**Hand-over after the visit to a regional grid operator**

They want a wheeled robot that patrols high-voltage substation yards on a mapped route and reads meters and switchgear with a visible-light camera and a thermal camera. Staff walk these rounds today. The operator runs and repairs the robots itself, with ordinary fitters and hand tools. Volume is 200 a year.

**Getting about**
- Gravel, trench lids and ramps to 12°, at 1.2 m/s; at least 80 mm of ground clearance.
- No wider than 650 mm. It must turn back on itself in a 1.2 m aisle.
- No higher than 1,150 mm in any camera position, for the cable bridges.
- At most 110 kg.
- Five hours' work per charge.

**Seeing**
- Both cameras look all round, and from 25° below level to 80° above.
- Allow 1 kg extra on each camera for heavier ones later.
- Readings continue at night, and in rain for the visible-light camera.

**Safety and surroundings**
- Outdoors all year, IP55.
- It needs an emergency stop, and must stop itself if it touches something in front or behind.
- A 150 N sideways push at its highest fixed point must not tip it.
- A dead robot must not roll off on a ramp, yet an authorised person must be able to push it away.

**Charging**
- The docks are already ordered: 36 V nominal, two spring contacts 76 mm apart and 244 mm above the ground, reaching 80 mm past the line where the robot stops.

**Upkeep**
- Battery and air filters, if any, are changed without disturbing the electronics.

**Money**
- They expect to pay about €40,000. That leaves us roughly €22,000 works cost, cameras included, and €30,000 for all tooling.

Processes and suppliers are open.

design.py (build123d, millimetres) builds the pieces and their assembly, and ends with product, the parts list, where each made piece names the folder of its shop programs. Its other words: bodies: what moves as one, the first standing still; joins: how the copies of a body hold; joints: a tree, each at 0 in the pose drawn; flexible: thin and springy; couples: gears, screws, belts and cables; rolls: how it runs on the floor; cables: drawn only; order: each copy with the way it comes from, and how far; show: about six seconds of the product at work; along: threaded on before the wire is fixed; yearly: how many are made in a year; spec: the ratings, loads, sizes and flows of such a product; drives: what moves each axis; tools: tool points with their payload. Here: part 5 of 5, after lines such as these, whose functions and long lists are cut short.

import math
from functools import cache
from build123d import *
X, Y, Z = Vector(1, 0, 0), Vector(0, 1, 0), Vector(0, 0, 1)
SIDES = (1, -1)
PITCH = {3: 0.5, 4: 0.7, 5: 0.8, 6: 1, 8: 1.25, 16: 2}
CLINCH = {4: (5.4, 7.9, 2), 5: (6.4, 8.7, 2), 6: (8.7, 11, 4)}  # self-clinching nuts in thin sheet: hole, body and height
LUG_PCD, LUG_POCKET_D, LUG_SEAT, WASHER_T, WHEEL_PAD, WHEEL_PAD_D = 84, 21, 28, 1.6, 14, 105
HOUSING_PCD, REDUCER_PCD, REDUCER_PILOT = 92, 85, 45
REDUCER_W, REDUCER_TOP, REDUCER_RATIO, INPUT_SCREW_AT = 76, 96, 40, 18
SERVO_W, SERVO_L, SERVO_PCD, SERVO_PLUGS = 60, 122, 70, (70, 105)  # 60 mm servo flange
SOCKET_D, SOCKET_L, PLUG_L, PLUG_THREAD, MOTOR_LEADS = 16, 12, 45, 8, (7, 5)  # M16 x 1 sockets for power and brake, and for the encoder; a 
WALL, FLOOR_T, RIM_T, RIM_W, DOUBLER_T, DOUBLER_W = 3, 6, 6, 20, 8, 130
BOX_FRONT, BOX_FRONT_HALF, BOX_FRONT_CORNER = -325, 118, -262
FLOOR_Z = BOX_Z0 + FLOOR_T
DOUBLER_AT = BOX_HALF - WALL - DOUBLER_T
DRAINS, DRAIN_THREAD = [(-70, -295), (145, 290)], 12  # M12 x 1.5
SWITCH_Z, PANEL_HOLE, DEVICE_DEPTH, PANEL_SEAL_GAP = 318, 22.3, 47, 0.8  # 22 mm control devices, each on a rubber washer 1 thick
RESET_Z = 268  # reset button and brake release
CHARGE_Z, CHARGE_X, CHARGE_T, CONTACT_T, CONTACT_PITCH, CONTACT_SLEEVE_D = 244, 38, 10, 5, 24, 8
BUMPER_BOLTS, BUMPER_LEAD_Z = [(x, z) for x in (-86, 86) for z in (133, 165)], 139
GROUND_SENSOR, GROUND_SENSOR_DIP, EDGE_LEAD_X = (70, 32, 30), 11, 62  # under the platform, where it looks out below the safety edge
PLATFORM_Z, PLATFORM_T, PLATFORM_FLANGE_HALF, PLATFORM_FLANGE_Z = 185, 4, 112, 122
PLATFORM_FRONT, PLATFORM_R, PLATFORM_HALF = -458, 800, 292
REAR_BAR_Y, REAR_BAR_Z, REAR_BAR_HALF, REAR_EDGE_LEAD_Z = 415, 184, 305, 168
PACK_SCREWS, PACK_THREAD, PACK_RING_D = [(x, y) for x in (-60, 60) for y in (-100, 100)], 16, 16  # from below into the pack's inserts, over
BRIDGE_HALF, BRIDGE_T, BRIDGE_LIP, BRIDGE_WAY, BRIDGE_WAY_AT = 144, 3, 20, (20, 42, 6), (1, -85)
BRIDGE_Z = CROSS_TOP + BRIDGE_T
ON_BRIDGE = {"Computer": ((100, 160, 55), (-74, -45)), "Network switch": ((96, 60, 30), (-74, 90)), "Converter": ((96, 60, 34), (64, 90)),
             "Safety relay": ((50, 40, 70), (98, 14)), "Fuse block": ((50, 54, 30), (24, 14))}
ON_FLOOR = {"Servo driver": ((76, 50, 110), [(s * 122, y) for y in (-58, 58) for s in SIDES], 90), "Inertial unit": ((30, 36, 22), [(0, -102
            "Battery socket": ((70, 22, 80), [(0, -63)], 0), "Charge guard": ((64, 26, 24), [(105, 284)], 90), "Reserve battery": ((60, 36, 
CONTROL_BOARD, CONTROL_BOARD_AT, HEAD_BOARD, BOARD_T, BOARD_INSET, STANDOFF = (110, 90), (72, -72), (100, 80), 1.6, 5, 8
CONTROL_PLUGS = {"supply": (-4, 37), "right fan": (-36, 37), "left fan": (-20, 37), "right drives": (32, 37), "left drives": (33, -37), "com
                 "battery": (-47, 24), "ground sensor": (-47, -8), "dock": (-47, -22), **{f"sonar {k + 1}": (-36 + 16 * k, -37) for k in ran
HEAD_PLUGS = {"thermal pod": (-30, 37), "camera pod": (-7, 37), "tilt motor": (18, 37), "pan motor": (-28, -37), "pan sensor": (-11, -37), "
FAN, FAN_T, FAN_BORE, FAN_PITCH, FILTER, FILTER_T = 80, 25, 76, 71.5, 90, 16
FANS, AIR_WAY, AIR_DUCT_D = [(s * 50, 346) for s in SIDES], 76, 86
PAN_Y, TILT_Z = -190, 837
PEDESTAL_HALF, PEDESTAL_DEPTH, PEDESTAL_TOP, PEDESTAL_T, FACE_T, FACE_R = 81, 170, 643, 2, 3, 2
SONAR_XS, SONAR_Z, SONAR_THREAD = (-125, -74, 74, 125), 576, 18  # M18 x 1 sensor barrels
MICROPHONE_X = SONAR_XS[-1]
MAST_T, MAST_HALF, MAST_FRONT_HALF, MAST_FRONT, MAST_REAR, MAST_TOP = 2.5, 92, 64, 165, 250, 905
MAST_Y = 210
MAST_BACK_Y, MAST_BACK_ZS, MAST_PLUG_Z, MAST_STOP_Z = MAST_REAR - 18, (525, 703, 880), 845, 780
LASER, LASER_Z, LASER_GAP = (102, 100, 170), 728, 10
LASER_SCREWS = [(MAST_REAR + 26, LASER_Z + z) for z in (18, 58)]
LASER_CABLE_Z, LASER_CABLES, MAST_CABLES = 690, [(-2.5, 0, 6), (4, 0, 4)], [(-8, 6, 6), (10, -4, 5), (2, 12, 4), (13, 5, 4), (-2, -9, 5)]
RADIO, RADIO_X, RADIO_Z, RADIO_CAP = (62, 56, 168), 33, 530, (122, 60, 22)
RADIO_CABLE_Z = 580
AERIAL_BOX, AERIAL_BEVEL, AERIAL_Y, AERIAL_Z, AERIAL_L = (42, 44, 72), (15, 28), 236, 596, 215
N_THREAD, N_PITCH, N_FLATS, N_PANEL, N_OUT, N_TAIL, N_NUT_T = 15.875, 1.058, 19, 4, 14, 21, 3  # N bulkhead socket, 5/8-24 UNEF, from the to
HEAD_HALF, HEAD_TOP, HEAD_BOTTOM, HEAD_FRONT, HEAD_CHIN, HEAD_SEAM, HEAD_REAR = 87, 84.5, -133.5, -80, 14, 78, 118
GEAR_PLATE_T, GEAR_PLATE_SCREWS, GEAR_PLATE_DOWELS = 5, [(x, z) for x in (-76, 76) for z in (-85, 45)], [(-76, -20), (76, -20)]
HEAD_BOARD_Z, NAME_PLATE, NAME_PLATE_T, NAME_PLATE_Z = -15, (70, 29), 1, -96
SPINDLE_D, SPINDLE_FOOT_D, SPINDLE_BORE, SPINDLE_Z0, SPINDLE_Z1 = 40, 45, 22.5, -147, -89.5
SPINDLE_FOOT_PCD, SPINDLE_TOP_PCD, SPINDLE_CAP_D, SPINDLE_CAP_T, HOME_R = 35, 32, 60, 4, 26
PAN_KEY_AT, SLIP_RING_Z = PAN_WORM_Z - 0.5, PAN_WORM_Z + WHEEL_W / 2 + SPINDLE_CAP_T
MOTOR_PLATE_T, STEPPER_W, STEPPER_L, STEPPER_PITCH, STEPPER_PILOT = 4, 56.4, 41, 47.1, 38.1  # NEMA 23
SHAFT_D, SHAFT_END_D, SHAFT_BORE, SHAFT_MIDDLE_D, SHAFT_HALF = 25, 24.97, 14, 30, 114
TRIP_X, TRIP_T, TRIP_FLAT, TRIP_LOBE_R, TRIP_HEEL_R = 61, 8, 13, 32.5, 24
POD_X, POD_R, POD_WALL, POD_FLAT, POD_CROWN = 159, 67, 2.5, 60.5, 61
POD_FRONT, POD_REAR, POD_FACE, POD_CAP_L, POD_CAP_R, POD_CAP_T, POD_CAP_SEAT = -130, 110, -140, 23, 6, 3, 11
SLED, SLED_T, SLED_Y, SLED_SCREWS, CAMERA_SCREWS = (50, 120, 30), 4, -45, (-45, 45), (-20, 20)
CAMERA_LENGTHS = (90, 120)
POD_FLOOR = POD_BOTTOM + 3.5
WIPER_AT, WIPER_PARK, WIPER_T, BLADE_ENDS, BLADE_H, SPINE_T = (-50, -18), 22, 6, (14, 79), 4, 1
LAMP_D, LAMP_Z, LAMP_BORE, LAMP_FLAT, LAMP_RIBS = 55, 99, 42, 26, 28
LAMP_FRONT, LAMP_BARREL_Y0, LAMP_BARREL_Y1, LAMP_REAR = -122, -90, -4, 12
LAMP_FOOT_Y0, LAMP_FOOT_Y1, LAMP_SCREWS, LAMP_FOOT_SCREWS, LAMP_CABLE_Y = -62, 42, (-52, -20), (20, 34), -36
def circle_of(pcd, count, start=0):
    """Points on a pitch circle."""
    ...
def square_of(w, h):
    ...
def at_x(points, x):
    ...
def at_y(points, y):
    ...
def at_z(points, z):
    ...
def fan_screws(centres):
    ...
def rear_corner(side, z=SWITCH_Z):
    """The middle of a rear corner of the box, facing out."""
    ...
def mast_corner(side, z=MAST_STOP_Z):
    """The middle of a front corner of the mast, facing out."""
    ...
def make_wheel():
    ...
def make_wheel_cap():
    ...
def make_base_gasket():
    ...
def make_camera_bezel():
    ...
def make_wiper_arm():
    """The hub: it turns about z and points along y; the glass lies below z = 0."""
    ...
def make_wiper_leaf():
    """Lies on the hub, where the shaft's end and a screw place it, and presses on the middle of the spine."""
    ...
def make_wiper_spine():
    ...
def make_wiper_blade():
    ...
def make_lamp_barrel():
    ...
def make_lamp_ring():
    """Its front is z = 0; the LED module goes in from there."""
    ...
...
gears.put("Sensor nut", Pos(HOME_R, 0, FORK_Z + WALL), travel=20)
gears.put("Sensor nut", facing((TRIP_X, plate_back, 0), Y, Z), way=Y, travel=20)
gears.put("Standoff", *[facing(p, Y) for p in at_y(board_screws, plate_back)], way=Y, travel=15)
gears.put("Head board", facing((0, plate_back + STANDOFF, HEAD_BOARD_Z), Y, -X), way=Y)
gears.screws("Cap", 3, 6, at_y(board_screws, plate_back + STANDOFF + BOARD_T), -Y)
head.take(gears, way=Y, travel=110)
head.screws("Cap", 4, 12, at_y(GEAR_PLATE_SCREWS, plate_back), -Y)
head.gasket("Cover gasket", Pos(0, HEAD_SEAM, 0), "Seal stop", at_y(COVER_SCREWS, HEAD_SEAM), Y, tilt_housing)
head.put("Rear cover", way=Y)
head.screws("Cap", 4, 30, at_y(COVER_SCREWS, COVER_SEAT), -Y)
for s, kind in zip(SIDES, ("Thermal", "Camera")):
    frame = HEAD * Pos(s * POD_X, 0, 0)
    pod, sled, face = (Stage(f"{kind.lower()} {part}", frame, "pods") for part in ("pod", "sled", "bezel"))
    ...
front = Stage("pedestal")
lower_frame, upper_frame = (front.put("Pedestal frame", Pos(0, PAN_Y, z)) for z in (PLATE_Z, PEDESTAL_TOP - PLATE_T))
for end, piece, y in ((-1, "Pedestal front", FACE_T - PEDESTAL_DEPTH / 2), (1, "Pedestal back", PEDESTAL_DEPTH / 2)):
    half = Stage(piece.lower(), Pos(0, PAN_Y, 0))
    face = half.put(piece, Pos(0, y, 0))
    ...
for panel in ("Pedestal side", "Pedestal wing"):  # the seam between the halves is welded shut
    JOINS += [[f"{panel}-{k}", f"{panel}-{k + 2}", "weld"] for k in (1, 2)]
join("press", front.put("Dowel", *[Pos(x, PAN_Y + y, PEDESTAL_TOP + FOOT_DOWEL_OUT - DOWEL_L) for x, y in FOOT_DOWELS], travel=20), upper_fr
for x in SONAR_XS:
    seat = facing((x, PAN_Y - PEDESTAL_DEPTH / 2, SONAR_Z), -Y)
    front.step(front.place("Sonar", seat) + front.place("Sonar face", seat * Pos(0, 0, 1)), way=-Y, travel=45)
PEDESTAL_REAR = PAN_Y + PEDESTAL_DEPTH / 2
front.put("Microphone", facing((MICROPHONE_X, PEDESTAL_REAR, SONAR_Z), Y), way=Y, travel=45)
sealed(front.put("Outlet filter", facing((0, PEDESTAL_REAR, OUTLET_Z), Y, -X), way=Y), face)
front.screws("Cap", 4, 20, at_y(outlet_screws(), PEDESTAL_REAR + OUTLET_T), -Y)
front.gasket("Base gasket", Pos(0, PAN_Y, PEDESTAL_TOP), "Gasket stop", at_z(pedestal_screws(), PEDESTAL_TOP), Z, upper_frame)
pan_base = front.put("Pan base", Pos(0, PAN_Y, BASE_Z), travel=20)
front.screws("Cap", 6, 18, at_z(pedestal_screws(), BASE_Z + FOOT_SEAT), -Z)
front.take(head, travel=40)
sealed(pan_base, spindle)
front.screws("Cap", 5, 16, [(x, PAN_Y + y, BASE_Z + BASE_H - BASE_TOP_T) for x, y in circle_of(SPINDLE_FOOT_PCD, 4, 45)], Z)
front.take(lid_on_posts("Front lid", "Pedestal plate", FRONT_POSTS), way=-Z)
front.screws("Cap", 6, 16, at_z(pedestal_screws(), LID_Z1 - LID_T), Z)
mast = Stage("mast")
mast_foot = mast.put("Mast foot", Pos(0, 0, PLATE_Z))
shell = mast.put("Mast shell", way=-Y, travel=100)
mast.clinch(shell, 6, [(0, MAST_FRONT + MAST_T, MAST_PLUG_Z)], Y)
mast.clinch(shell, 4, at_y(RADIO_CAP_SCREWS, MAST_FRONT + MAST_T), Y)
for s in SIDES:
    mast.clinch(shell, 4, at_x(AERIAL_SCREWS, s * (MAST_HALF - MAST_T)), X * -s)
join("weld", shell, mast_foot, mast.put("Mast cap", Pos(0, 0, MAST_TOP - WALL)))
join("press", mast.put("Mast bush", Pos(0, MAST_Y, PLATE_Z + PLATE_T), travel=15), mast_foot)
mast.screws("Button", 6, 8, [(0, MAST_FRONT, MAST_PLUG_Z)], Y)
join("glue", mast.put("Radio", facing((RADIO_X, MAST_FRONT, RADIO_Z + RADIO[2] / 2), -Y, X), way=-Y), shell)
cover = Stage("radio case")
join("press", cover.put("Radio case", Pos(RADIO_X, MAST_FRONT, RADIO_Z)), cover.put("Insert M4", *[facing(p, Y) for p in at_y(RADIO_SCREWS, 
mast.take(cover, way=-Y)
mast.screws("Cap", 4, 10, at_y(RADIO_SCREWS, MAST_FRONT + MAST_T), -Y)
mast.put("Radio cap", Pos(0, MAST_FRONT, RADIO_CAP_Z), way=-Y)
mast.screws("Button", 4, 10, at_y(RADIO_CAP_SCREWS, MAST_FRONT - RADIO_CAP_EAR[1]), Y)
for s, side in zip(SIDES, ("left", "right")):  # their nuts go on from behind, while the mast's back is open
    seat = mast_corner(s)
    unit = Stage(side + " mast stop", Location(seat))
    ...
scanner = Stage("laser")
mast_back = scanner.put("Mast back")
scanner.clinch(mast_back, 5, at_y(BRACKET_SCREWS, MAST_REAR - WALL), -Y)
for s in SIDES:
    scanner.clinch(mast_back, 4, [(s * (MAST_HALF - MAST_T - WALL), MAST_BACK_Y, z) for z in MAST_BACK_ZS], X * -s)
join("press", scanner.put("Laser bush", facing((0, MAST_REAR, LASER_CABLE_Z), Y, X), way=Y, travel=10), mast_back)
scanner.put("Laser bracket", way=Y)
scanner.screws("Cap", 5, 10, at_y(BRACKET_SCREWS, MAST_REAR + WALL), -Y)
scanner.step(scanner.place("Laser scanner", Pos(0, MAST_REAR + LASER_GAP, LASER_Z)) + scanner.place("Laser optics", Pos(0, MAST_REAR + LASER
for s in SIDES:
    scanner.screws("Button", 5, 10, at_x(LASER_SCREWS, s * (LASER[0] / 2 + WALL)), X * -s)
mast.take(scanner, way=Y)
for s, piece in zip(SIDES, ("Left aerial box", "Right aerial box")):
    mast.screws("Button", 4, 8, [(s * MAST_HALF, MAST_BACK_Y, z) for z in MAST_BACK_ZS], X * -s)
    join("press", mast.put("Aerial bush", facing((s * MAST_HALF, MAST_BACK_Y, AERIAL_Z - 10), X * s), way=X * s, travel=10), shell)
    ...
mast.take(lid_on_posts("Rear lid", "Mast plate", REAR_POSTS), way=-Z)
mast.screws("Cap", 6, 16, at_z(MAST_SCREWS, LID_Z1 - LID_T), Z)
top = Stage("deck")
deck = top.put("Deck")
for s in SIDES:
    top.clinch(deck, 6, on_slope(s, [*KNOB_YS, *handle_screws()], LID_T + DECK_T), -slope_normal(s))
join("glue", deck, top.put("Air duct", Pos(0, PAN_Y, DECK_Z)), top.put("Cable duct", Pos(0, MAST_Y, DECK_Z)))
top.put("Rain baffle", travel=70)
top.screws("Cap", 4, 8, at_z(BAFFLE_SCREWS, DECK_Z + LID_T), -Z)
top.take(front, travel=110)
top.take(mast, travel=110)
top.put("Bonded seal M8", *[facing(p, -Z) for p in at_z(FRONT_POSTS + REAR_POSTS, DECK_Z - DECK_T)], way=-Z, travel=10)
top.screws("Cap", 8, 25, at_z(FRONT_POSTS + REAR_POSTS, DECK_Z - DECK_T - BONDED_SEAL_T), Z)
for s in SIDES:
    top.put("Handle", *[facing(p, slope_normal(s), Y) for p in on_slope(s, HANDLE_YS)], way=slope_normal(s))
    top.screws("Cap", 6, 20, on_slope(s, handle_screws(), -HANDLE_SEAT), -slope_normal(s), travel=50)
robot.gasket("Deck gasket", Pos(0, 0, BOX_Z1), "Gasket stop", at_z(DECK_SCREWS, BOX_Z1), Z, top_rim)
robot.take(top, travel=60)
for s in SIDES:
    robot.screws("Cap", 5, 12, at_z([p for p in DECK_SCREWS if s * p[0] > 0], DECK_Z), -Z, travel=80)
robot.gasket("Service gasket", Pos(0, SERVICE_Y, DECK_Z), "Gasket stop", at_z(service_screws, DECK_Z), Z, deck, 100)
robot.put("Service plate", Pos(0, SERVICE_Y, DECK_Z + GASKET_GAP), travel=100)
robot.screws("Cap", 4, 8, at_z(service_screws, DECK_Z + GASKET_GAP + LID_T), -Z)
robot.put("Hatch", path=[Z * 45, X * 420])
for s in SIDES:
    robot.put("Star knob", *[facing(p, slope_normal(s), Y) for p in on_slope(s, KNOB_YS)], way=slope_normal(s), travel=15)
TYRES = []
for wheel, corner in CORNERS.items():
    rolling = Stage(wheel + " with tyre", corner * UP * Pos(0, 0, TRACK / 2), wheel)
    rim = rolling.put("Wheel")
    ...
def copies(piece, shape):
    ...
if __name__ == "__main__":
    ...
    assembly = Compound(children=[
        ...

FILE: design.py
        *copies("Zoom camera", camera(58, CAMERA_LENGTHS[1])),  # Zoom camera
        *copies("Camera bezel", make_camera_bezel()),  # Camera bezel
        *copies("Camera window", window_glass()),  # Camera window
        *copies("Wiper motor", wiper_motor()),  # Wiper motor
        *copies("Wiper shaft", d_shaft(4, -19.8, 11, (3, 11))),  # Wiper shaft
        *copies("Wiper arm", make_wiper_arm()),  # Wiper arm
        *copies("Wiper leaf", make_wiper_leaf()),  # Wiper leaf
        *copies("Wiper spine", make_wiper_spine()),  # Wiper spine
        *copies("Wiper blade", make_wiper_blade()),  # Wiper blade
        *copies("Lamp barrel", make_lamp_barrel()),  # Lamp barrel
        *copies("Lamp foot", make_lamp_foot()),  # Lamp foot
        *copies("Lamp sleeve", ring(4.2, 6.2, 18)),  # Lamp sleeve
        *copies("Lamp ring", make_lamp_ring()),  # Lamp ring
        *copies("Lamp cap", make_lamp_cap()),  # Lamp cap
        *copies("LED module", led_module()),  # LED module
        *copies("LED lens", led_lens()),  # LED lens
        *copies("Base gasket", make_base_gasket()),  # Base gasket
        *copies("Wheel", make_wheel()),  # Wheel
        *copies("Valve", valve()),  # Valve
        *copies("Tyre", tyre()),  # Tyre
        *copies("Washer M8", ring(8.4, 16, WASHER_T)),  # Washer M8
        *copies("Wheel cap", make_wheel_cap()),  # Wheel cap
        *copies("Button screw M3x6", button_screw(3, 6)),  # Button screw M3x6
        *copies("Button screw M4x8", button_screw(4, 8)),  # Button screw M4x8
        *copies("Button screw M4x10", button_screw(4, 10)),  # Button screw M4x10
        *copies("Button screw M5x10", button_screw(5, 10)),  # Button screw M5x10
        *copies("Button screw M6x8", button_screw(6, 8)),  # Button screw M6x8
        *copies("Button screw M8x25", button_screw(8, 25)),  # Button screw M8x25
        *copies("Cap screw M3x6", cap_screw(3, 6)),  # Cap screw M3x6
        *copies("Cap screw M3x8", cap_screw(3, 8)),  # Cap screw M3x8
        *copies("Cap screw M4x8", cap_screw(4, 8)),  # Cap screw M4x8
        *copies("Cap screw M4x10", cap_screw(4, 10)),  # Cap screw M4x10
        *copies("Cap screw M4x12", cap_screw(4, 12)),  # Cap screw M4x12
        *copies("Cap screw M4x16", cap_screw(4, 16)),  # Cap screw M4x16
        *copies("Cap screw M4x20", cap_screw(4, 20)),  # Cap screw M4x20
        *copies("Cap screw M4x30", cap_screw(4, 30)),  # Cap screw M4x30
        *copies("Cap screw M4x35", cap_screw(4, 35)),  # Cap screw M4x35
        *copies("Cap screw M5x10", cap_screw(5, 10)),  # Cap screw M5x10
        *copies("Cap screw M5x12", cap_screw(5, 12)),  # Cap screw M5x12
        *copies("Cap screw M5x14", cap_screw(5, 14)),  # Cap screw M5x14
        *copies("Cap screw M5x16", cap_screw(5, 16)),  # Cap screw M5x16
        *copies("Cap screw M5x30", cap_screw(5, 30)),  # Cap screw M5x30
        *copies("Cap screw M6x12", cap_screw(6, 12)),  # Cap screw M6x12
        *copies("Cap screw M6x16", cap_screw(6, 16)),  # Cap screw M6x16
        *copies("Cap screw M6x18", cap_screw(6, 18)),  # Cap screw M6x18
        *copies("Cap screw M6x20", cap_screw(6, 20)),  # Cap screw M6x20
        *copies("Cap screw M6x30", cap_screw(6, 30)),  # Cap screw M6x30
        *copies("Cap screw M8x25", cap_screw(8, 25)),  # Cap screw M8x25
        *copies("Countersunk screw M3x8", countersunk_screw(3, 8)),  # Countersunk screw M3x8
        *copies("Countersunk screw M4x8", countersunk_screw(4, 8)),  # Countersunk screw M4x8
        *copies("Countersunk screw M4x12", countersunk_screw(4, 12)),  # Countersunk screw M4x12
        *copies("Countersunk screw M5x20", countersunk_screw(5, 20)),  # Countersunk screw M5x20
        *copies("Countersunk screw M5x30", countersunk_screw(5, 30)),  # Countersunk screw M5x30
        *copies("Countersunk screw M8x25", countersunk_screw(8, 25)),  # Countersunk screw M8x25
        *copies("Set screw M3x4", set_screw(3, 4)),  # Set screw M3x4
        *copies("Set screw M3x5", set_screw(3, 5)),  # Set screw M3x5
        *copies("Set screw M3x6", set_screw(3, 6)),  # Set screw M3x6
        *copies("Set screw M4x8", set_screw(4, 8)),  # Set screw M4x8
        *copies("Set screw M5x6", set_screw(5, 6)),  # Set screw M5x6
    ])

SHEET, PLATE, PROFILE, CASTING = "aluminium 5052-H32", "aluminium 6061-T6", "aluminium 6063-T6", "aluminium A356"
BLACK, BLUE, CREAM, SILVER = "#1c1c1e paint", "#4a80b8 paint", "#cbc8b6 paint", "#cfd2d6 paint"
MADE = {
    (SHEET, BLACK): ["Floor", "Front wall", "Rear wall", "Top rim", "Doubler", "Cross member", "Platform", "Gusset", "Edge rail", "Battery door", "Rear bumper", "Rain baffle", "Mast shell", "Mast foot", "Mast cap", "Mast back", "Laser bracket"],
    (SHEET, BLUE): ["Deck", "Service plate", "Front lid", "Rear lid", "Hatch", "Left guard", "Right guard"],
    (SHEET, CREAM): ["Pedestal front", "Pedestal back", "Pedestal side", "Pedestal wing", "Pedestal frame", "Hood"],
    (SHEET, "aluminium"): ["Battery tray", "Bridge", "Slip ring fork", "Name plate"],
    (PLATE, "aluminium"): ["Pedestal plate", "Mast plate", "Tilt carrier", "Worm block", "Motor plate", "Worm retainer", "Gear plate", "Spindle cap", "Pod clamp", "Wheel cap"],
    (PLATE, BLACK): ["Bearing housing", "Pan hub", "Germanium ring"],
    (PLATE, CREAM): ["Camera bezel", "Thermal bezel", "Pod cap", "Wiper arm"],
    (PLATE, SILVER): ["Lamp ring", "Lamp cap"],
    (PROFILE, "aluminium"): ["Post", "Sled"],
    (PROFILE, CREAM): ["Thermal tube", "Camera tube", "Lamp foot"],
    (PROFILE, SILVER): ["Lamp barrel"],
    (CASTING, CREAM): ["Pan base", "Tilt housing", "Rear cover"],
    (CASTING, SILVER): ["Wheel"],
    ("steel C45", "zinc steel"): ["Axle", "Hub"],
    ("alloy steel 42CrMo4", "steel"): ["Worm"],
    ("mild steel S235", "zinc steel"): ["Axle spacer", "Hub spacer", "Pan spacer", "Pan wheel spacer", "Trip ring"],
    ("stainless steel 303", "stainless steel"): ["Pan spindle", "Tilt shaft"],
    ("stainless steel 304", "chrome"): ["Handle"],
    ("stainless steel 304", "stainless steel"): ["Mesh shim"],
    ("stainless spring steel 301", "blackened steel"): ["Wiper leaf", "Wiper spine"],
    ("copper", "copper"): ["Charge contact"],
    ("acetal (POM)", "black plastic"): ["Window clamp", "Battery mat"],
    ("ASA", "black plastic"): ["Charge insulator", "Radio case"],
    ("PA12", "black plastic"): ["Radio cap", "Left aerial box", "Right aerial box"],
    ("rubber EPDM", "black rubber"): ["Wiper blade", "Cable duct", "Air duct"],
    ("foam", "black foam"): ["Deck gasket", "Service gasket", "Door gasket", "Charge gasket", "Window gasket", "Battery pad"],
    ("foam", "#a9a79a rubber"): ["Base gasket", "Cover gasket", "Pod gasket"],
    ("FR4", "green"): ["Control board", "Head board"],
}


def thread(male, d, start, end, pitch=None):
    return {"male": male, "d": d, "pitch": pitch or PITCH[d], "from": numbers(Vector(start)), "to": numbers(Vector(end))}


def tapped_holes(points, way, d, depth):
    return [thread(False, d, p, Vector(p) + way * depth) for p in points]


def bought(name, material, finish, grams, **more):
    return {"bought": name, "material": material, "finish": finish, "grams": grams, **more}


REDUCER = "right-angle planetary reducer 40:1, size 76, hollow keyed output 18, 40 N m"
SERVO = "servo motor 36 V 300 W 3000 rpm, 60 mm flange, with encoder and 24 V 7 W spring-applied brake of 0.4 N m"
STEPPER = "NEMA stepper motor 23, 56 x 41, D shaft 6.35, 0.55 N m, 2 A, with encoder and M4 tapped flange"
SLIP_RING = "capsule slip ring 22 mm, 18 ways, 4 x 5 A and two Ethernet links"
WIPER = "sealed oscillating wiper gear motor 14 mm, 24 V 2 W, 0.2 N m, 90 deg sweep, with two-eared flange, park switch and three leads"
SONAR, SCANNER, LEDS = "ultrasonic sensor M18, 24 V, with 24 V trigger input and 0 to 10 V output, IP67", "outdoor laser scanner 270 deg, 24 V 10 W, IP67", "sealed LED spot module 3 x 3 W, 24 V"
PAN_BEARING = "sealed deep-groove ball bearing 61808-2RS, 40 x 52 x 7"
WORM_WHEEL = "throated worm wheel, module 1.25, 50 teeth, right hand, for a worm of 17.5, CuSn12, bore {} H7 with keyway"
BARREL = [thread(True, SONAR_THREAD, (0, 0, 0), (0, 0, -36), 1)]
DEVICE = [thread(True, 22, (0, 0, 0), (0, 0, -14), 1.5)]
BOUGHT = {
    "Tyre": bought("tubeless pneumatic tyre 340 x 84, block tread, 9 inch bead", "rubber", "black rubber", 1450),
    "Valve": bought("snap-in tubeless valve TR412 with cap", "rubber", "black rubber", 7),
    "Wall bush": bought("rubber cable grommet for a 10 mm hole, 4 mm cable", "rubber", "black rubber", 1),
    "Laser bush": bought("rubber cable grommet for a 16 mm hole, two cables", "rubber", "black rubber", 1),
    "Aerial bush": bought("rubber cable grommet for a 9 mm hole, 3 mm cable", "rubber", "black rubber", 1),
    "Mast bush": bought("rubber cable entry grommet for a 40 mm hole, five cables", "rubber", "black rubber", 15),
    "Lamp sleeve": bought("rubber cable grommet sleeve 4 x 6 x 18", "rubber", "black rubber", 0.3),
    "Edge liner": bought("rubber grommet strip for 3 mm sheet, 114 long", "rubber", "black rubber", 2),
    "Bonded seal": bought("self-centring bonded seal M6, 6.7 x 11 x 1, nitrile, 400 bar", "steel", "zinc steel", 0.4),
    "Bonded seal M8": bought("self-centring bonded seal M8, 8.7 x 14 x 1, nitrile, 400 bar", "steel", "zinc steel", 0.7),
    "Drain plug": bought("one-way drain plug M12 x 1.5, IP66", "pa6", "black plastic", 3, threads=[thread(True, DRAIN_THREAD, (0, 0, 0), (0, 0, -FLOOR_T), 1.5)]),
    "Contact sleeve": bought("brass distance sleeve 5.3 x 8 x 10", "brass", "brass", 2.4),
    "Gasket stop": bought("distance ring 6.4 x 10 x 2", "stainless steel", "stainless steel", 0.7),
    "Pack ring": bought("distance ring 9 x 16 x 3", "stainless steel", "stainless steel", 3.2),
    "Seal stop": bought("distance ring 4.3 x 8 x 1", "stainless steel", "stainless steel", 0.3),
    "Worm shim": bought("shim ring 16 x 22 x 0.5, steel, DIN 988", "steel", "steel", 0.7),
    "Tilt shim": bought("shim ring 37 x 47 x 0.5, steel, DIN 988", "steel", "steel", 2.5),
    "Thrust washer": bought("heavy washer DIN 7349 for M16, 17 x 40 x 6", "steel", "zinc steel", 48),
    "Reducer case": bought(REDUCER, "aluminium", "aluminium", 1150, threads=tapped_holes(at_z(circle_of(REDUCER_PCD, 4, 45), DOUBLER_AT), -Z, 6, 14) + tapped_holes(at_y(servo_screws(), REDUCER_TOP), -Y, 5, 12)),
    "Reducer output": bought(REDUCER, "steel", "steel", 450), "Reducer input": bought(REDUCER, "steel", "steel", 300, threads=[thread(False, 5, (9.3, 0, -INPUT_SCREW_AT), (15, 0, -INPUT_SCREW_AT))]),
    "Wheel motor": bought(SERVO, "aluminium", "black paint", 1300, threads=[thread(True, SOCKET_D, (0, SERVO_W / 2 + SOCKET_L, z), (0, SERVO_W / 2, z), 1) for z in SERVO_PLUGS]),
    "Wheel motor shaft": bought(SERVO, "steel", "steel", 85),
    "Motor plug": bought("keyed power plug M16 x 1, 4 + 2 ways, 20 A, for 7 mm cable", "zinc", "nickel", 25, threads=(PLUG_NUT := [thread(False, SOCKET_D, (0, 0, -PLUG_THREAD), (0, 0, 0), 1)])),
    "Encoder plug": bought("keyed signal plug M16 x 1, 8 ways, for 5 mm cable", "zinc", "nickel", 22, threads=PLUG_NUT),
    "Axle seal": bought("rotary shaft seal 45 x 58 x 7, type A, nbr", "rubber", "black rubber", 17),
    "Pan seal": bought("rotary shaft seal 45 x 58 x 7, type A, nbr", "rubber", "black rubber", 17),
    "Tilt seal": bought("rotary shaft seal 25 x 40 x 7, type A, nbr", "rubber", "black rubber", 12),
    "Circlip": bought("bore circlip DIN 472 52 x 2, groove 55 x 2.15", "spring steel", "blackened steel", 8, flexible=True),
    "Hub key": bought("round-ended drive key DIN 6885 A, 8 wide, 7 high, 28 long, C45", "steel", "steel", 12),
    "Pan snap ring": bought("snap ring for bores SB 52, without lugs, 2.3 x 1.5, groove 53.5 x 1.6", "spring steel", "blackened steel", 4, flexible=True),
    "Pan key": bought("parallel key DIN6885 A 6 x 6 x 10, steel C45", "steel", "steel", 2.5),
    "Pan wheel": bought(WORM_WHEEL.format(SPINDLE_D), "bronze", "bronze", 198), "Tilt wheel": bought(WORM_WHEEL.format(SHAFT_D), "bronze", "bronze", 325),
    "Reducer key": bought("parallel key DIN6885 A 6 x 6 x 40, steel C45", "steel", "steel", 11),
    "Tilt key": bought("parallel key DIN6885 A 6 x 6 x 18, steel C45", "steel", "steel", 5),
    "Pan bearing inner ring": bought(PAN_BEARING, "bearing steel", "ground steel", 15), "Pan bearing outer ring": bought(PAN_BEARING, "bearing steel", "ground steel", 17),
    "Front safety edge": bought("safety contact edge 30 x 26, EPDM, self-adhesive, 600 long, switching within 5 of its 19 mm of travel", "rubber", "#2a2a2c rubber", 365),
    "Rear safety edge": bought("safety contact edge 22 x 20, EPDM, self-adhesive, 610 long, switching within 5 of its 13 mm of travel", "rubber", "#2a2a2c rubber", 220),
    "Stop button": bought("emergency stop button 22 mm, 30 mm head, twist release, 3 NC, IP65", "pa6", "red plastic", 50, threads=DEVICE),
    "Main switch": bought("rotary main switch 22 mm, 48 V DC 15 A, IP65", "pa6", "black plastic", 70, threads=DEVICE),
    "Reset button": bought("flush push button 22 mm, 1 NO, IP65", "pa6", "blue plastic", 30, threads=DEVICE),
    "Brake release": bought("key switch 22 mm, spring return, 1 NO and 2 NC, 24 V DC 3 A, IP65", "pa6", "black plastic", 55, threads=DEVICE),
    "Panel seal": bought("flat sealing washer 22 x 29 x 1, nbr", "rubber", "black rubber", 0.4),
    "Panel nut": bought("panel nut M22 x 1.5", "pa6", "grey plastic", 4, threads=[thread(False, 22, (0, 0, 0), (0, 0, 6), 1.5)]),
    "Fan": bought("axial fan 80 x 80 x 25, 24 V 3 W, 64 m3/h", "pbt", "black plastic", 80),
    "Air filter": bought("louvred fan filter 80 with mat and M4 nuts, IP55", "pa6", "black plastic", 40, threads=tapped_holes(at_z(fan_screws([(0, 0)]), 0), Z, 4, 10)),
    "Outlet filter": bought("louvred outlet filter 120 with mat, IP55", "pa6", "grey plastic", 75),
    "Servo driver": bought("servo driver 36 V, 12 A rated, 30 A peak, CAN, with 24 V supply input for logic and brake output, and inputs for quick stop, both direction limits and brake release", "aluminium", "dark grey paint", 380),
    "Fuse block": bought("fuse block 58 V DC with bolt-in fuses of 50, 20 and 15 A", "pbt", "black plastic", 90),
    "Charge guard": bought("ideal diode module 60 V 30 A, with a fused sense output from its input", "aluminium", "black paint", 60),
    "Contactor": bought("DC contactor 100 A, 24 V coil with suppressor", "pbt", "grey plastic", 300),
    "Battery": bought("slide-in LiFePO4 battery pack 36 V 50 Ah, 100 A peak, with fuse, protection, balancing, thermistor, a shunt gauge on CAN and four M8 inserts", "steel", "dark grey paint", 16000,
                      threads=tapped_holes(at_z(PACK_SCREWS, 0), Z, 8, PACK_THREAD)),
    "Battery socket": bought("floating blind-mate battery socket 60 V 120 A with three signal contacts, shrouded", "pbt", "black plastic", 130),
    "Reserve battery": bought("NiMH standby battery 24 V 0.8 Ah with trickle charger and 3 A fuse", "abs", "dark grey plastic", 300),
    "Computer": bought("fanless industrial computer 24 V 25 W", "aluminium", "dark grey paint", 1000),
    "Network switch": bought("industrial Ethernet switch, 5 ports, 24 V 3 W", "steel", "black paint", 220),
    "Converter": bought("DC-DC converter 36 V to 24 V, 12 A, with fused outputs", "aluminium", "aluminium", 330),
    "Safety relay": bought("configurable safety relay 24 V: inputs for the loop of stop buttons, two contact edges and reset; four instant outputs of 4 A and one delayed", "pa6", "yellow plastic", 170),
    "Inertial unit": bought("inertial measurement unit, 5 V, USB", "aluminium", "orange paint", 50),
    "Standoff": bought("brass board pillar 8 high, M3 socket and 4 mm M3 stud", "brass", "brass", 1.5, threads=[thread(True, 3, (0, 0, 0), (0, 0, -4)), thread(False, 3, (0, 0, STANDOFF), (0, 0, STANDOFF - 6))]),
    "Sonar": bought(SONAR, "pbt", "black plastic", 22, threads=BARREL), "Sonar face": bought(SONAR, "aluminium", "#e6e4d4 paint", 1),
    "Microphone": bought("outdoor microphone M18, 24 V, IP66", "pbt", "black plastic", 22, threads=BARREL),
    "Ground sensor": bought("time-of-flight obstacle and drop sensor, 76 x 32 deg, 0.2 to 5 m, 24 V 4 W, CAN, IP67", "aluminium", "black paint", 110),
    "Radio": bought("wireless bridge module 5 GHz with two 50 ohm aerial ports, 24 V 6 W, IP67", "aluminium", "aluminium", 160),
    "Laser scanner": bought(SCANNER, "aluminium", "#b4bec8 paint", 1000, threads=[t for s in SIDES for t in tapped_holes([(s * LASER[0] / 2, y - MAST_REAR - LASER_GAP, z - LASER_Z) for y, z in LASER_SCREWS], X * -s, 5, 10)]),
    "Laser optics": bought(SCANNER, "PC", "black plastic", 100),
    "Aerial": bought("collinear whip aerial 5 GHz, 6 dBi, 50 ohm, needs no ground plane, N plug", "stainless steel", "stainless steel", 50, threads=[thread(False, N_THREAD, (0, 0, N_NUT_T + 1), (0, 0, N_OUT), N_PITCH)]),
    "Aerial socket": bought("N bulkhead socket 50 ohm, rear mount, with O-ring, crimped on 3 mm coax, IP67", "brass", "nickel", 35, threads=[thread(True, N_THREAD, (0, 0, N_OUT), (0, 0, -N_PANEL), N_PITCH)]),
    "Aerial nut": bought("panel nut 5/8-24 UNEF, 19 across flats", "brass", "nickel", 3, threads=[thread(False, N_THREAD, (0, 0, 0), (0, 0, N_NUT_T), N_PITCH)]),
    "Star knob": bought("star knob 40, M6x12 stud", "pa6", "black plastic", 20, threads=[thread(True, 6, (0, 0, 0), (0, 0, -12))]),
    "Slip ring stator": bought(SLIP_RING, "pa6", "black plastic", 45), "Slip ring rotor": bought(SLIP_RING, "pa6", "grey plastic", 10),
    "Head motor": bought(STEPPER, "steel", "black paint", 490, threads=tapped_holes(at_z(square_of(STEPPER_PITCH, STEPPER_PITCH), 0), Z, 4, 8)),
    "Head motor shaft": bought(STEPPER, "steel", "steel", 12),
    "Worm pulley": bought("timing pulley GT2, 40 teeth, 6 mm belt, bore 8", "aluminium", "aluminium", 15, threads=[thread(False, 3, (4, 0, 3.5), (10, 0, 3.5))]),
    "Motor pulley": bought("timing pulley GT2, 20 teeth, 6 mm belt, bore 6.35", "aluminium", "aluminium", 5, threads=[thread(False, 3, (3.2, 0, 3.5), (8, 0, 3.5))]),
    "Belt": bought("timing belt round-tooth 2 mm, 6 wide, endless, 150 long, 75 teeth", "rubber", "black rubber", 1.2, flexible=True),
    "Pan sensor": bought("Hall sensor M8 x 25, 24 V, NPN", "brass", "nickel", 10, threads=[thread(True, 8, (0, 0, 0), (0, 0, 25), 1)]),
    "Tilt sensor": bought("inductive sensor M8 x 58, 24 V, NPN", "brass", "nickel", 20, threads=[thread(True, 8, (0, 0, 0), (0, 0, 58), 1)]),
    "Zoom camera": bought("network zoom camera module 1080p 30x, 24 V 6 W", "steel", "black paint", 420, threads=(CAMERA_FEET := tapped_holes([(0, SLED_Y + y, POD_FLOOR + SLED[2]) for y in CAMERA_SCREWS], Z, 4, 8))),
    "Thermal imager": bought("network thermal imager 640 x 480, 25 mm lens, 24 V 4 W", "aluminium", "black paint", 450, threads=CAMERA_FEET),
    "Pod heater": bought("self-limiting PTC heater 24 V 8 W, 50 C, with thermostat and thermal fuse", "aluminium", "aluminium", 20),
    "Desiccant": bought("silica gel cartridge 10 g, self-adhesive", "PC", "white plastic", 12),
    "Camera window": bought("stepped window 82 x 10, coated glass", "glass", "#20242c glass", 140),
    "Germanium window": bought("germanium window 70 x 2, hard carbon coated", "germanium", "#6a6a74 glass", 41),
    "Wiper motor": bought(WIPER, "steel", "steel", 35), "Wiper shaft": bought(WIPER, "stainless steel", "stainless steel", 3),
    "LED module": bought(LEDS, "aluminium", "black paint", 50), "LED lens": bought(LEDS, "acrylic", "chrome", 3),
}

STANDARD = {"Sensor nut": "ISO4035 M8x1", "Locknut M16": "ISO7040 M16", "Washer M8": "ISO7089 M8", "Washer M5": "ISO7089 M5", "Nut M5": "ISO4032 M5", "Insert M4": "INSERT M4x8",
            "Dowel": "ISO2338 4x14", "Clamp dowel": "ISO2338 4x10", "Stop pin": "ISO2338 6x20", "Home magnet": "MAGNET 6x3", "O-ring": "ORING 21.5x2", **{f"Clinch nut M{d}": f"CLINCH M{d}" for d in CLINCH},
            **{f"{piece} bearing {part} ring": "BEARING " + size for piece, size in (("Wheel", "6205"), ("Tilt", "6005"), ("Worm", "608")) for part in ("inner", "outer")},
            **{piece: f"{code} {piece.split()[-1]}" for piece in PLACES for kind, code in (("Cap", "ISO4762"), ("Button", "ISO7380"), ("Countersunk", "ISO10642"), ("Set", "ISO4026")) if piece.startswith(kind + " screw")}}


def run(d, corners, body="chassis", frame=HERE):
    """A cable's way: straight from corner to corner, with bends of 3.2 diameters' radius."""
    p = [(frame * Pos(Vector(c))).position for c in corners]
    ways = [(b - a).normalized() for a, b in zip(p, p[1:])]
    marks = [(p[0], ways[0])]
    for corner, into, out in zip(p[1:], ways, ways[1:]):
        back = 3.2 * d * math.tan(math.radians(into.get_angle(out) / 2))
        marks += [(corner - into * back, into), (corner + out * back, out)]
    return [[body, numbers(point), numbers(way)] for point, way in marks + [(p[-1], ways[-1])]]


def cable(d, *corners, finish="black rubber", **where):
    return {"d": d, "finish": finish, "through": run(d, corners, **where)}


def twin(d, apart, *corners, **where):
    """A red and a black lead side by side."""
    return [cable(d, *(Vector(c) + apart * s * d / 2 for c in corners), finish=colour, **where) for s, colour in zip(SIDES, ("red rubber", "black rubber"))]


def socket(piece, along, copy=0, across=0):
    """A socket on the top of a bought case, this far from its middle."""
    size, centre, turn, z = (*ON_BRIDGE[piece], 0, BRIDGE_Z) if piece in ON_BRIDGE else (ON_FLOOR[piece][0], ON_FLOOR[piece][1][copy], ON_FLOOR[piece][2], FLOOR_Z)
    return tuple(Vector(*centre, z + size[2] + 8) + Vector(along, across).rotate(Axis.Z, turn))


def plug(name):
    return CONTROL_BOARD_AT[0] + CONTROL_PLUGS[name][0], CONTROL_BOARD_AT[1] + CONTROL_PLUGS[name][1], BRIDGE_Z + STANDOFF + BOARD_T + 6


def head_plug(name):
    return -HEAD_PLUGS[name][0], HEAD_SEAM + GEAR_PLATE_T + STANDOFF + BOARD_T + 3.4, HEAD_BOARD_Z + HEAD_PLUGS[name][1]


def rise(point, z, *over):
    """Up from a socket to this height, and on over these places."""
    return [point, *((x, y, z) for x, y in (point[:2], *over))]


def jumper(d, start, end, z, *over, **more):
    return cable(d, *rise(start, z, *over, end[:2]), end, **more)


def behind_device(side, level, above, depth, beside=0, corner=rear_corner):
    """A terminal on the back of a button or switch in a corner of the box or mast, and a point this far behind it."""
    return [corner(side, level).from_local_coords((above, beside, -DEVICE_DEPTH - back)) for back in (0, depth)]


def to_corner(d, start, z, side, level, *over, beside=0, **more):
    """From a socket to the back of a button or switch in a rear corner."""
    seat = rear_corner(side, level)
    end, near = (seat.from_local_coords((0, beside, -DEVICE_DEPTH - depth)) for depth in (0, 3.5 * d + (SWITCH_Z - level) / 5))
    return cable(d, *rise(start, z, *over, (near.X, near.Y)), near, end, **more)


def to_slip_ring(d, k, start, z, *over, **more):
    """Up the front duct, as one of five cables side by side."""
    x, y = circle_of(12, 5, 90)[k]
    return cable(d, *rise(start, z, *over, (x, PAN_Y + y)), (x, PAN_Y + y, TILT_Z + SLIP_RING_Z - 42), **more)


def up_the_mast(k, start, z, *corners, **more):
    x, y, d = MAST_CABLES[k]
    return cable(d, *rise(start, z, (x, MAST_Y + y)), (x, MAST_Y + y, 515), *corners, **more)


def to_head_board(d, corners, name, y=0):
    """Ends in a plug on the upper or lower edge of the head's board."""
    (x, level, z), last = head_plug(name), corners[-1]
    return run(d, [*corners, (last[0], level + y, last[2]), (x, level + y, last[2]), (x, level, z)], "head", HEAD)


# Rails
#   36 V: battery with its own fuse, 100 A peak > socket > 50 A fuse > contactor > four servo drivers (12 A each, 30 A peak), flat twin 2 x 6 mm2.
#   36 V: 15 A fuse > main switch > converter, 9 A, 2 x 1.5 mm2. With the switch off the contactor has no coil supply, and drops.
#   36 V charge: docking contacts > charge guard, an ideal diode that keeps the bare contacts dead > 20 A fuse, at the battery's end of the lead; 15 A, 2.5 mm2.
#   24 V, 12 A, each output fused: converter > computer 1.1 A, network switch 0.2 A, laser 0.5 A, radio 0.3 A, reserve battery 0.1 A, control board 2.3 A, safety relay 2.5 A, and head 1.8 A through the slip ring.
#   24 V for brakes and driver logic, 1.6 A: control board, through its own fuse > both drive leads > each servo driver.
#   24 V for the head's drives, 2 A: safety relay > slip ring > head board > both stepper modules and the wiper.
#   24 V reserve, 1.6 A: reserve battery > the three stop buttons' third contacts, in series > the brake release's NO contact > control board > drive leads. With the main battery flat or out, the robot can be pushed.
# Drives
#   Each wheel motor and its brake: its own servo driver, 4 x 1.5 + 2 x 0.5 mm2; its encoder: that driver, 8 cores. The drivers: control board, one lead of 8 cores a side (CAN, 24 V, run, forward, reverse, release).
#   Pan and tilt motors with their encoders: the two stepper modules of the head board, 1.5 A, 8 cores. Wiper (supply, run and return), lamp and heaters: head board, through the tilt shaft.
#   The head board: computer, RS-485 through the slip ring.
# Sensors
#   Four ultrasonic sensors, which it fires in turn through a 24 V driver, and two fans: control board. Inertial unit and microphone: computer. Pan and tilt home sensors: head board.
#   Ground sensor: control board, 24 V and CAN. It sees from 5 degrees above level to 27 below: the ground from 0.3 m ahead, and all that stands under the sonars' beams. A drop or an obstacle slows and stops the robot as theirs do.
#   The pack's gauge (charge left, current, cell voltages and temperature): socket's signal contacts > control board, CAN. The docking contacts' voltage: charge guard > control board. The computer times its return by them.
#   The network switch's five ports: computer, laser, radio, and each camera through slip ring, head board and tilt shaft. Each aerial: its N socket > 50 ohm coax > a port of the radio.
# Stop
#   Any of the three stop buttons, which lie in series: the safety relay cuts the head's drives at once and drops "run"; the drivers ramp down at 0.9 m/s2, and after 2 s the contactor opens and the brakes close. Only the reset button starts it again.
#   Brake release: it lifts the brakes only while its key is held against the spring, and never with a stop button pressed. Its NC contacts lie in both channels of the stop buttons' loop, so the drives stay off until the next reset.
#   A contact edge: the relay drops "forward" or "reverse", on which the drivers stop at 2 m/s2; 0.2 s later the contactor opens and the brakes close. After 5 s the robot may back away, with that direction still barred.
#   Within 1.5 m of an obstacle it creeps at 0.15 m/s: 5 mm to switch, 3 in 20 ms of delay and 5.6 to stop take 13.6 of the front edge's 19 mm. In reverse it keeps to 0.1 m/s: 5 + 2 + 2.5 take 9.5 of the rear edge's 13.
#   The control board reads the relay's three lines and the release, and tells the computer, which stays on with the radio.
# Each cable holds both leads of its circuit and ends in a locking plug; the runs are tied into looms, with slack under the deck and at the door; ties and all plugs but the wheel motors' aren't drawn
RED, GREY, LAN, YELLOW = "red rubber", "grey rubber", "blue rubber", "yellow rubber"
BESIDE_BRIDGE, WAY_X, WAY_Y = BRIDGE_HALF + 13, *BRIDGE_WAY_AT
STOP_END, STOP_BACK = behind_device(1, SWITCH_Z, 0, 20, 7)  # here the loop goes on to the mast's stop buttons
CABLES = [
    cable(7, *rise(socket("Fuse block", 16), 364, (WAY_X + 3, WAY_Y + 14)), (WAY_X + 3, WAY_Y + 14, 230), (4, -63, 210), socket("Battery socket", 4), finish=RED),
    cable(7, *rise(socket("Fuse block", 5), 374, (WAY_X - 3, WAY_Y + 4)), *rise(socket("Contactor", -2), 250, (WAY_X - 3, WAY_Y + 4))[::-1], finish=RED),
    *[jumper(7, socket("Contactor", s * 24), socket("Servo driver", -6, k), 250, (s * 66, -140), (s * 72, -100), finish=RED) for k, s in enumerate(SIDES)],
    *[jumper(6, socket("Servo driver", 10, k, s * 3), socket("Servo driver", -10, k + 2, s * 3), 250, finish=RED) for k, s in enumerate(SIDES)],
    to_corner(5, socket("Fuse block", -16), 364, -1, SWITCH_Z, (-18, 130), (-60, 230), beside=5, finish=RED),
    to_corner(5, socket("Converter", -40), 356, -1, SWITCH_Z, (0, 170), (-52, 240), beside=-5, finish=RED),
    jumper(6, socket("Fuse block", -6), socket("Charge guard", -22), 362, (14, 150), (70, 240), finish=RED),
    *[cable(4, *rise(socket("Charge guard", 14 + s * 5), 285 + s * 3, (s * 26, 310), (s * 26, 344)), (s * 26, 344, CHARGE_Z + 22), (s * 26, 352, CHARGE_Z + 4), finish=colour) for s, colour in zip(SIDES, (RED, "black rubber"))],
    jumper(4, socket("Converter", -32), socket("Network switch", 40), 349, (20, 112), (-14, 112)),
    jumper(4, socket("Converter", -24), socket("Computer", 42), 380, (10, 50)),
    jumper(4, socket("Converter", 40), socket("Safety relay", 13), 386),
    jumper(4, socket("Converter", -12), plug("supply"), 354),
    jumper(4, socket("Converter", 16), socket("Reserve battery", 22), 370, (40, 180), (-40, 290)),
    to_corner(4, socket("Reserve battery", -26), 222, -1, RESET_Z, beside=4),
    cable(4, *behind_device(-1, RESET_Z, 6, 16), (-84, 292, 300), (70, 294, SWITCH_Z - 6), *behind_device(1, SWITCH_Z, -6, 12)[::-1], finish=YELLOW),
    cable(5, STOP_END, STOP_BACK, STOP_BACK + Z * 36, *[(MAST_CABLES[4][0], MAST_Y + MAST_CABLES[4][1], z) for z in (SWITCH_Z + 36, MAST_STOP_Z - 6)],
          *behind_device(1, MAST_STOP_Z, -6, 18, corner=mast_corner)[::-1], finish=YELLOW),
    cable(5, *behind_device(1, MAST_STOP_Z, 6, 18, corner=mast_corner), *behind_device(-1, MAST_STOP_Z, 6, 18, corner=mast_corner)[::-1], finish=YELLOW),
    cable(3, *rise(plug("battery"), 340, (WAY_X - 5, WAY_Y + 14)), (WAY_X - 5, WAY_Y + 14, 230), (-14, -63, 210), socket("Battery socket", -14), finish=GREY),
    jumper(3, plug("dock"), socket("Charge guard", -8), 336, (15, -80), (15, -40), (-14, -25), (-14, 170), (60, 280), finish=GREY),
    cable(4, *rise(plug("ground sensor"), 324, (16, -98), (16, -135), (0, -170), (0, -280)), (0, -280, BUMPER_LEAD_Z), (0, BOX_FRONT - PLATFORM_T - 3, BUMPER_LEAD_Z), finish=GREY),
    to_corner(4, plug("brake release"), 394, -1, RESET_Z, (128, 40), (60, 120), (-60, 230), beside=-4),
    jumper(5, socket("Network switch", -40), socket("Computer", -40), 376, finish=LAN),
    cable(4, *rise(socket("Computer", 34), 386, (WAY_X, WAY_Y - 16)), socket("Inertial unit", WAY_X), finish=GREY),
    jumper(4, plug("computer"), socket("Computer", 26), 372, (-20, -80), finish=GREY),
    *[cable(6, *rise(plug(name), z, (s * BESIDE_BRIDGE, y)), (s * BESIDE_BRIDGE, y, 300), (s * BESIDE_BRIDGE, -38, 262), (s * 127, -38, 232), socket("Servo driver", 20, k, s * -5), finish=GREY)
      for k, (s, name, z, y) in enumerate(zip(SIDES, ("left drives", "right drives"), (345, 404), (-56, -38)))],
    *[jumper(5, socket("Servo driver", 29, k, s * -4), socket("Servo driver", -29, k + 2, s * -4), 241, finish=GREY) for k, s in enumerate(SIDES)],
    to_corner(4, socket("Safety relay", 3), 400, 1, SWITCH_Z, finish=YELLOW),
    to_corner(4, socket("Safety relay", -2), 404, 1, RESET_Z, (80, 250), finish=YELLOW),
    jumper(4, socket("Safety relay", 18), plug("safety relay"), 390, finish=YELLOW),
    cable(4, *rise(socket("Safety relay", -18), 386, (WAY_X + 4, WAY_Y - 6)), *rise(socket("Contactor", 10), 262, (WAY_X + 4, WAY_Y - 6))[::-1], finish=YELLOW),
    cable(4, *rise(socket("Safety relay", 8), 410, (40, -130), (30, -250), (EDGE_LEAD_X, -290)),
          *at_x([(-290, BUMPER_LEAD_Z), (-380, BUMPER_LEAD_Z), (-425, PLATFORM_Z - 31.5), (PLATFORM_FRONT + 4, PLATFORM_Z - 31.5)], EDGE_LEAD_X), finish=YELLOW),
    cable(4, *rise(socket("Safety relay", -7), 404, (24, 240), (0, 300), (0, 338)), (0, 338, BUMPER_LEAD_Z), (0, 385, BUMPER_LEAD_Z), (0, 385, REAR_EDGE_LEAD_Z), (0, REAR_BAR_Y, REAR_EDGE_LEAD_Z), finish=YELLOW),
    *[cable(3, *rise(plug(name), 398, (x, 260), (x, 338)), (x, 338, z + FAN / 2)) for name, (x, z) in zip(("left fan", "right fan"), FANS)],
    to_slip_ring(6, 0, socket("Converter", -2), 392, (10, -60), finish=RED),
    to_slip_ring(5, 1, socket("Network switch", 30), 392, (-8, -20), finish=LAN),
    to_slip_ring(5, 2, socket("Network switch", 0), 398, (-20, -150), finish=LAN),
    to_slip_ring(4, 3, socket("Computer", 12), 388, (-30, -225), (3.5, -225), finish=GREY),
    to_slip_ring(4, 4, socket("Safety relay", -12), 398, (30, -150), finish=YELLOW),
    cable(4, *rise(socket("Computer", 0), 404, (-8, PAN_Y + 14)), (-8, PAN_Y + 14, SONAR_Z), (MICROPHONE_X, PAN_Y + 14, SONAR_Z), (MICROPHONE_X, PEDESTAL_REAR - 36, SONAR_Z), finish=GREY),
    *[cable(3, *rise(plug(f"sonar {k + 1}"), 352 + 7 * k, (way, y)), (way, y, SONAR_Z), (x, y, SONAR_Z), (x, PAN_Y - PEDESTAL_DEPTH / 2 + 36, SONAR_Z), finish=GREY)
      for k, (x, way, y) in enumerate(zip(SONAR_XS, (-13, -9, 9, 13), (PAN_Y - 4, PAN_Y - 11, PAN_Y - 11, PAN_Y - 4)))],
    *[up_the_mast(k, start, z, (x, MAST_Y + 8, 650), (x, MAST_Y + 8, LASER_CABLE_Z), (x, MAST_REAR + LASER_GAP + 24, LASER_CABLE_Z), (x, MAST_REAR + LASER_GAP + 24, LASER_Z - 12), finish=colour)
      for k, start, z, (x, _, _), colour in zip((0, 2), (socket("Network switch", 10), socket("Converter", 6)), (384, 380), LASER_CABLES, (LAN, RED))],
    *[up_the_mast(k, start, z, (x, MAST_Y, 545), (x, MAST_Y, RADIO_CABLE_Z - 4), (x, MAST_FRONT, RADIO_CABLE_Z - 4), finish=colour)
      for k, start, z, x, colour in ((1, socket("Network switch", 20), 376, RADIO_X - 3, LAN), (3, socket("Converter", 26), 386, RADIO_X + 4, RED))],
    *[cable(3, (RADIO_X + s * 5, MAST_FRONT, AERIAL_Z - 10), (RADIO_X + s * 5, MAST_BACK_Y, AERIAL_Z - 10), (x := s * (MAST_HALF + AERIAL_BOX[0] / 2), MAST_BACK_Y, AERIAL_Z - 10), (x, AERIAL_Y, AERIAL_Z + AERIAL_BOX[2] / 2 - N_TAIL)) for s in SIDES],
    {"d": 5, "finish": RED, "through": to_head_board(5, [(0, 0, SLIP_RING_Z + 21), (0, 0, -34), (44, -24, -34), (44, -24, -99)], "slip ring", 8)},
    {"d": 4, "finish": "black rubber", "through": to_head_board(4, [(21, 48, -51), (56, 48, -51), (56, 48, -89)], "pan motor")},
    {"d": 4, "finish": "black rubber", "through": to_head_board(4, [(17, 62, 0), (34, 62, 0), (34, 62, 42)], "tilt motor", 14)},
    {"d": 3, "finish": GREY, "through": to_head_board(3, [(HOME_R, 0, SLIP_RING_Z + 29.5), (HOME_R, 0, -43), (62, 0, -43), (62, 0, -97)], "pan sensor", 14)},
    cable(3, (TRIP_X, TRIP_LOBE_R + 59, 0), (TRIP_X, 102, 0), (TRIP_X, 102, head_plug("tilt sensor")[2]), head_plug("tilt sensor"), body="head", frame=HEAD, finish=GREY),
]
for corner, (s, end) in enumerate((s, end) for end in (-1, 1) for s in SIDES):  # each wheel motor's power and brake lead, and its encoder's
    for k, (d, along, mouth, colour) in enumerate(zip(MOTOR_LEADS, (28, 18), MOTOR_SOCKETS[corner], ("orange rubber", "green rubber"))):
        x, y, foot = start = socket("Servo driver", end * along, corner)
        bend = (mouth * Pos(0, 0, PLUG_L + 3.3 * d)).position
        if end < 0:  # through the cross member, and up between the motors
            level = 268 - 10 * k
            way = [(x, y, level), (s * 70, -105, level), (s * 36, -150, level), (bend.X + s * 6 * k, bend.Y - 28 * k, 285 - 24 * k), bend]
        else:  # up beside the bridge
            way = [(x, y, foot + 12), (s * BESIDE_BRIDGE, y - 26, foot + 47), (s * BESIDE_BRIDGE, y - 26, bend.Z), bend]
        CABLES.append(cable(d, start, *way, mouth.position, finish=colour))
for s, name, length, port_x, way in zip(SIDES, ("thermal pod", "camera pod"), CAMERA_LENGTHS, (24, 34), ((58, 37, 0), (50, 48, 8))):  # from each camera through the tilt shaft, with a loop for the tilt
    pod_frame, back = HEAD * Pos(s * POD_X, 0, 0), SLED_Y + length / 2 + 8
    in_shaft = run(4, [(s * (POD_X - 6), back, 0), (s * (POD_X - 6), 46, 0), (s * (POD_X - 32.5), 46, 0), (s * (POD_X - 32.5), s * 2.5, 0), (port_x, s * 2.5, 0), (port_x, s * 2.5, 18)], "pods", HEAD)
    CABLES += [{"d": 4, "finish": LAN, "through": in_shaft + to_head_board(4, [(way[0], 56, way[1])], name, way[2])},
               *twin(2, X, (s * 3, back, -3), (s * 3, 40, -3), (s * 3, 40, POD_FLOOR + 6), body="pods", frame=pod_frame)]
CABLES += [cable(2, *(Vector(c) + Z * 2 * k for c in ((WIPER_AT[0], POD_FACE + 53, WIPER_AT[1]), (WIPER_AT[0], 56, WIPER_AT[1]), (-10, 56, 0), (-10, back, 0))), finish=colour, body="pods", frame=pod_frame)
           for k, colour in ((1, RED), (0, YELLOW), (-1, "black rubber"))]
CABLES += twin(2, X, (0, LAMP_FRONT + 22, LAMP_Z), (0, LAMP_CABLE_Y, LAMP_Z), (0, LAMP_CABLE_Y, 48), (0, 40, 48), (0, 40, 5), (0, back, 5), body="pods", frame=pod_frame)

product = {
    "name": "Wheeled substation patrol robot",
    "yearly": 200,
    "pieces": {**{piece: {"folder": piece.lower().replace(" ", "_"), "material": material, "finish": finish, **({"flexible": True} if piece == "Wiper leaf" else {})}
                  for (material, finish), pieces in MADE.items() for piece in pieces},
               **BOUGHT, **{piece: {"bought": code, **({"finish": "stainless steel"} if code.startswith("ISO") else {})} for piece, code in STANDARD.items()}},
    "bodies": BODIES,
    "joins": JOINS,
    "joints": JOINTS,
    "couples": COUPLES,
    "drives": DRIVES,
    "rolls": {"along": [0, -1, 0], "wheels": TYRES},
    "tools": [{"on": "Camera bezel-1", "at": [-POD_X, PAN_Y + POD_FACE, TILT_Z], "payload_kg": 1}, {"on": "Thermal bezel-1", "at": [POD_X, PAN_Y + POD_FACE, TILT_Z], "payload_kg": 1}],  # the cameras are drawn and weighed; this is the reserve for heavier ones
    "cables": CABLES,
    "order": robot.steps,
    "show": [{"move": {"roll": 600}, "seconds": 1.6}, {"move": {"pan": -60, "tilt": 35}, "seconds": 1.3}, {"light": True, "seconds": 0.3}, {"move": {"wiper": 90}, "seconds": 0.5}, {"move": {"wiper": 0}, "seconds": 0.5},
             {"move": {"pan": 45, "tilt": -25}, "seconds": 2}, {"move": {"pan": 0, "tilt": 0, "roll": 0}, "seconds": 1.6}],
    "spec": {"grams": 101000, "size": [622, 918, 964], "volts": 36, "ip": 55, "run_hours": 5, "hot": {"Pod heater-1": 50, "Pod heater-2": 50}},
}
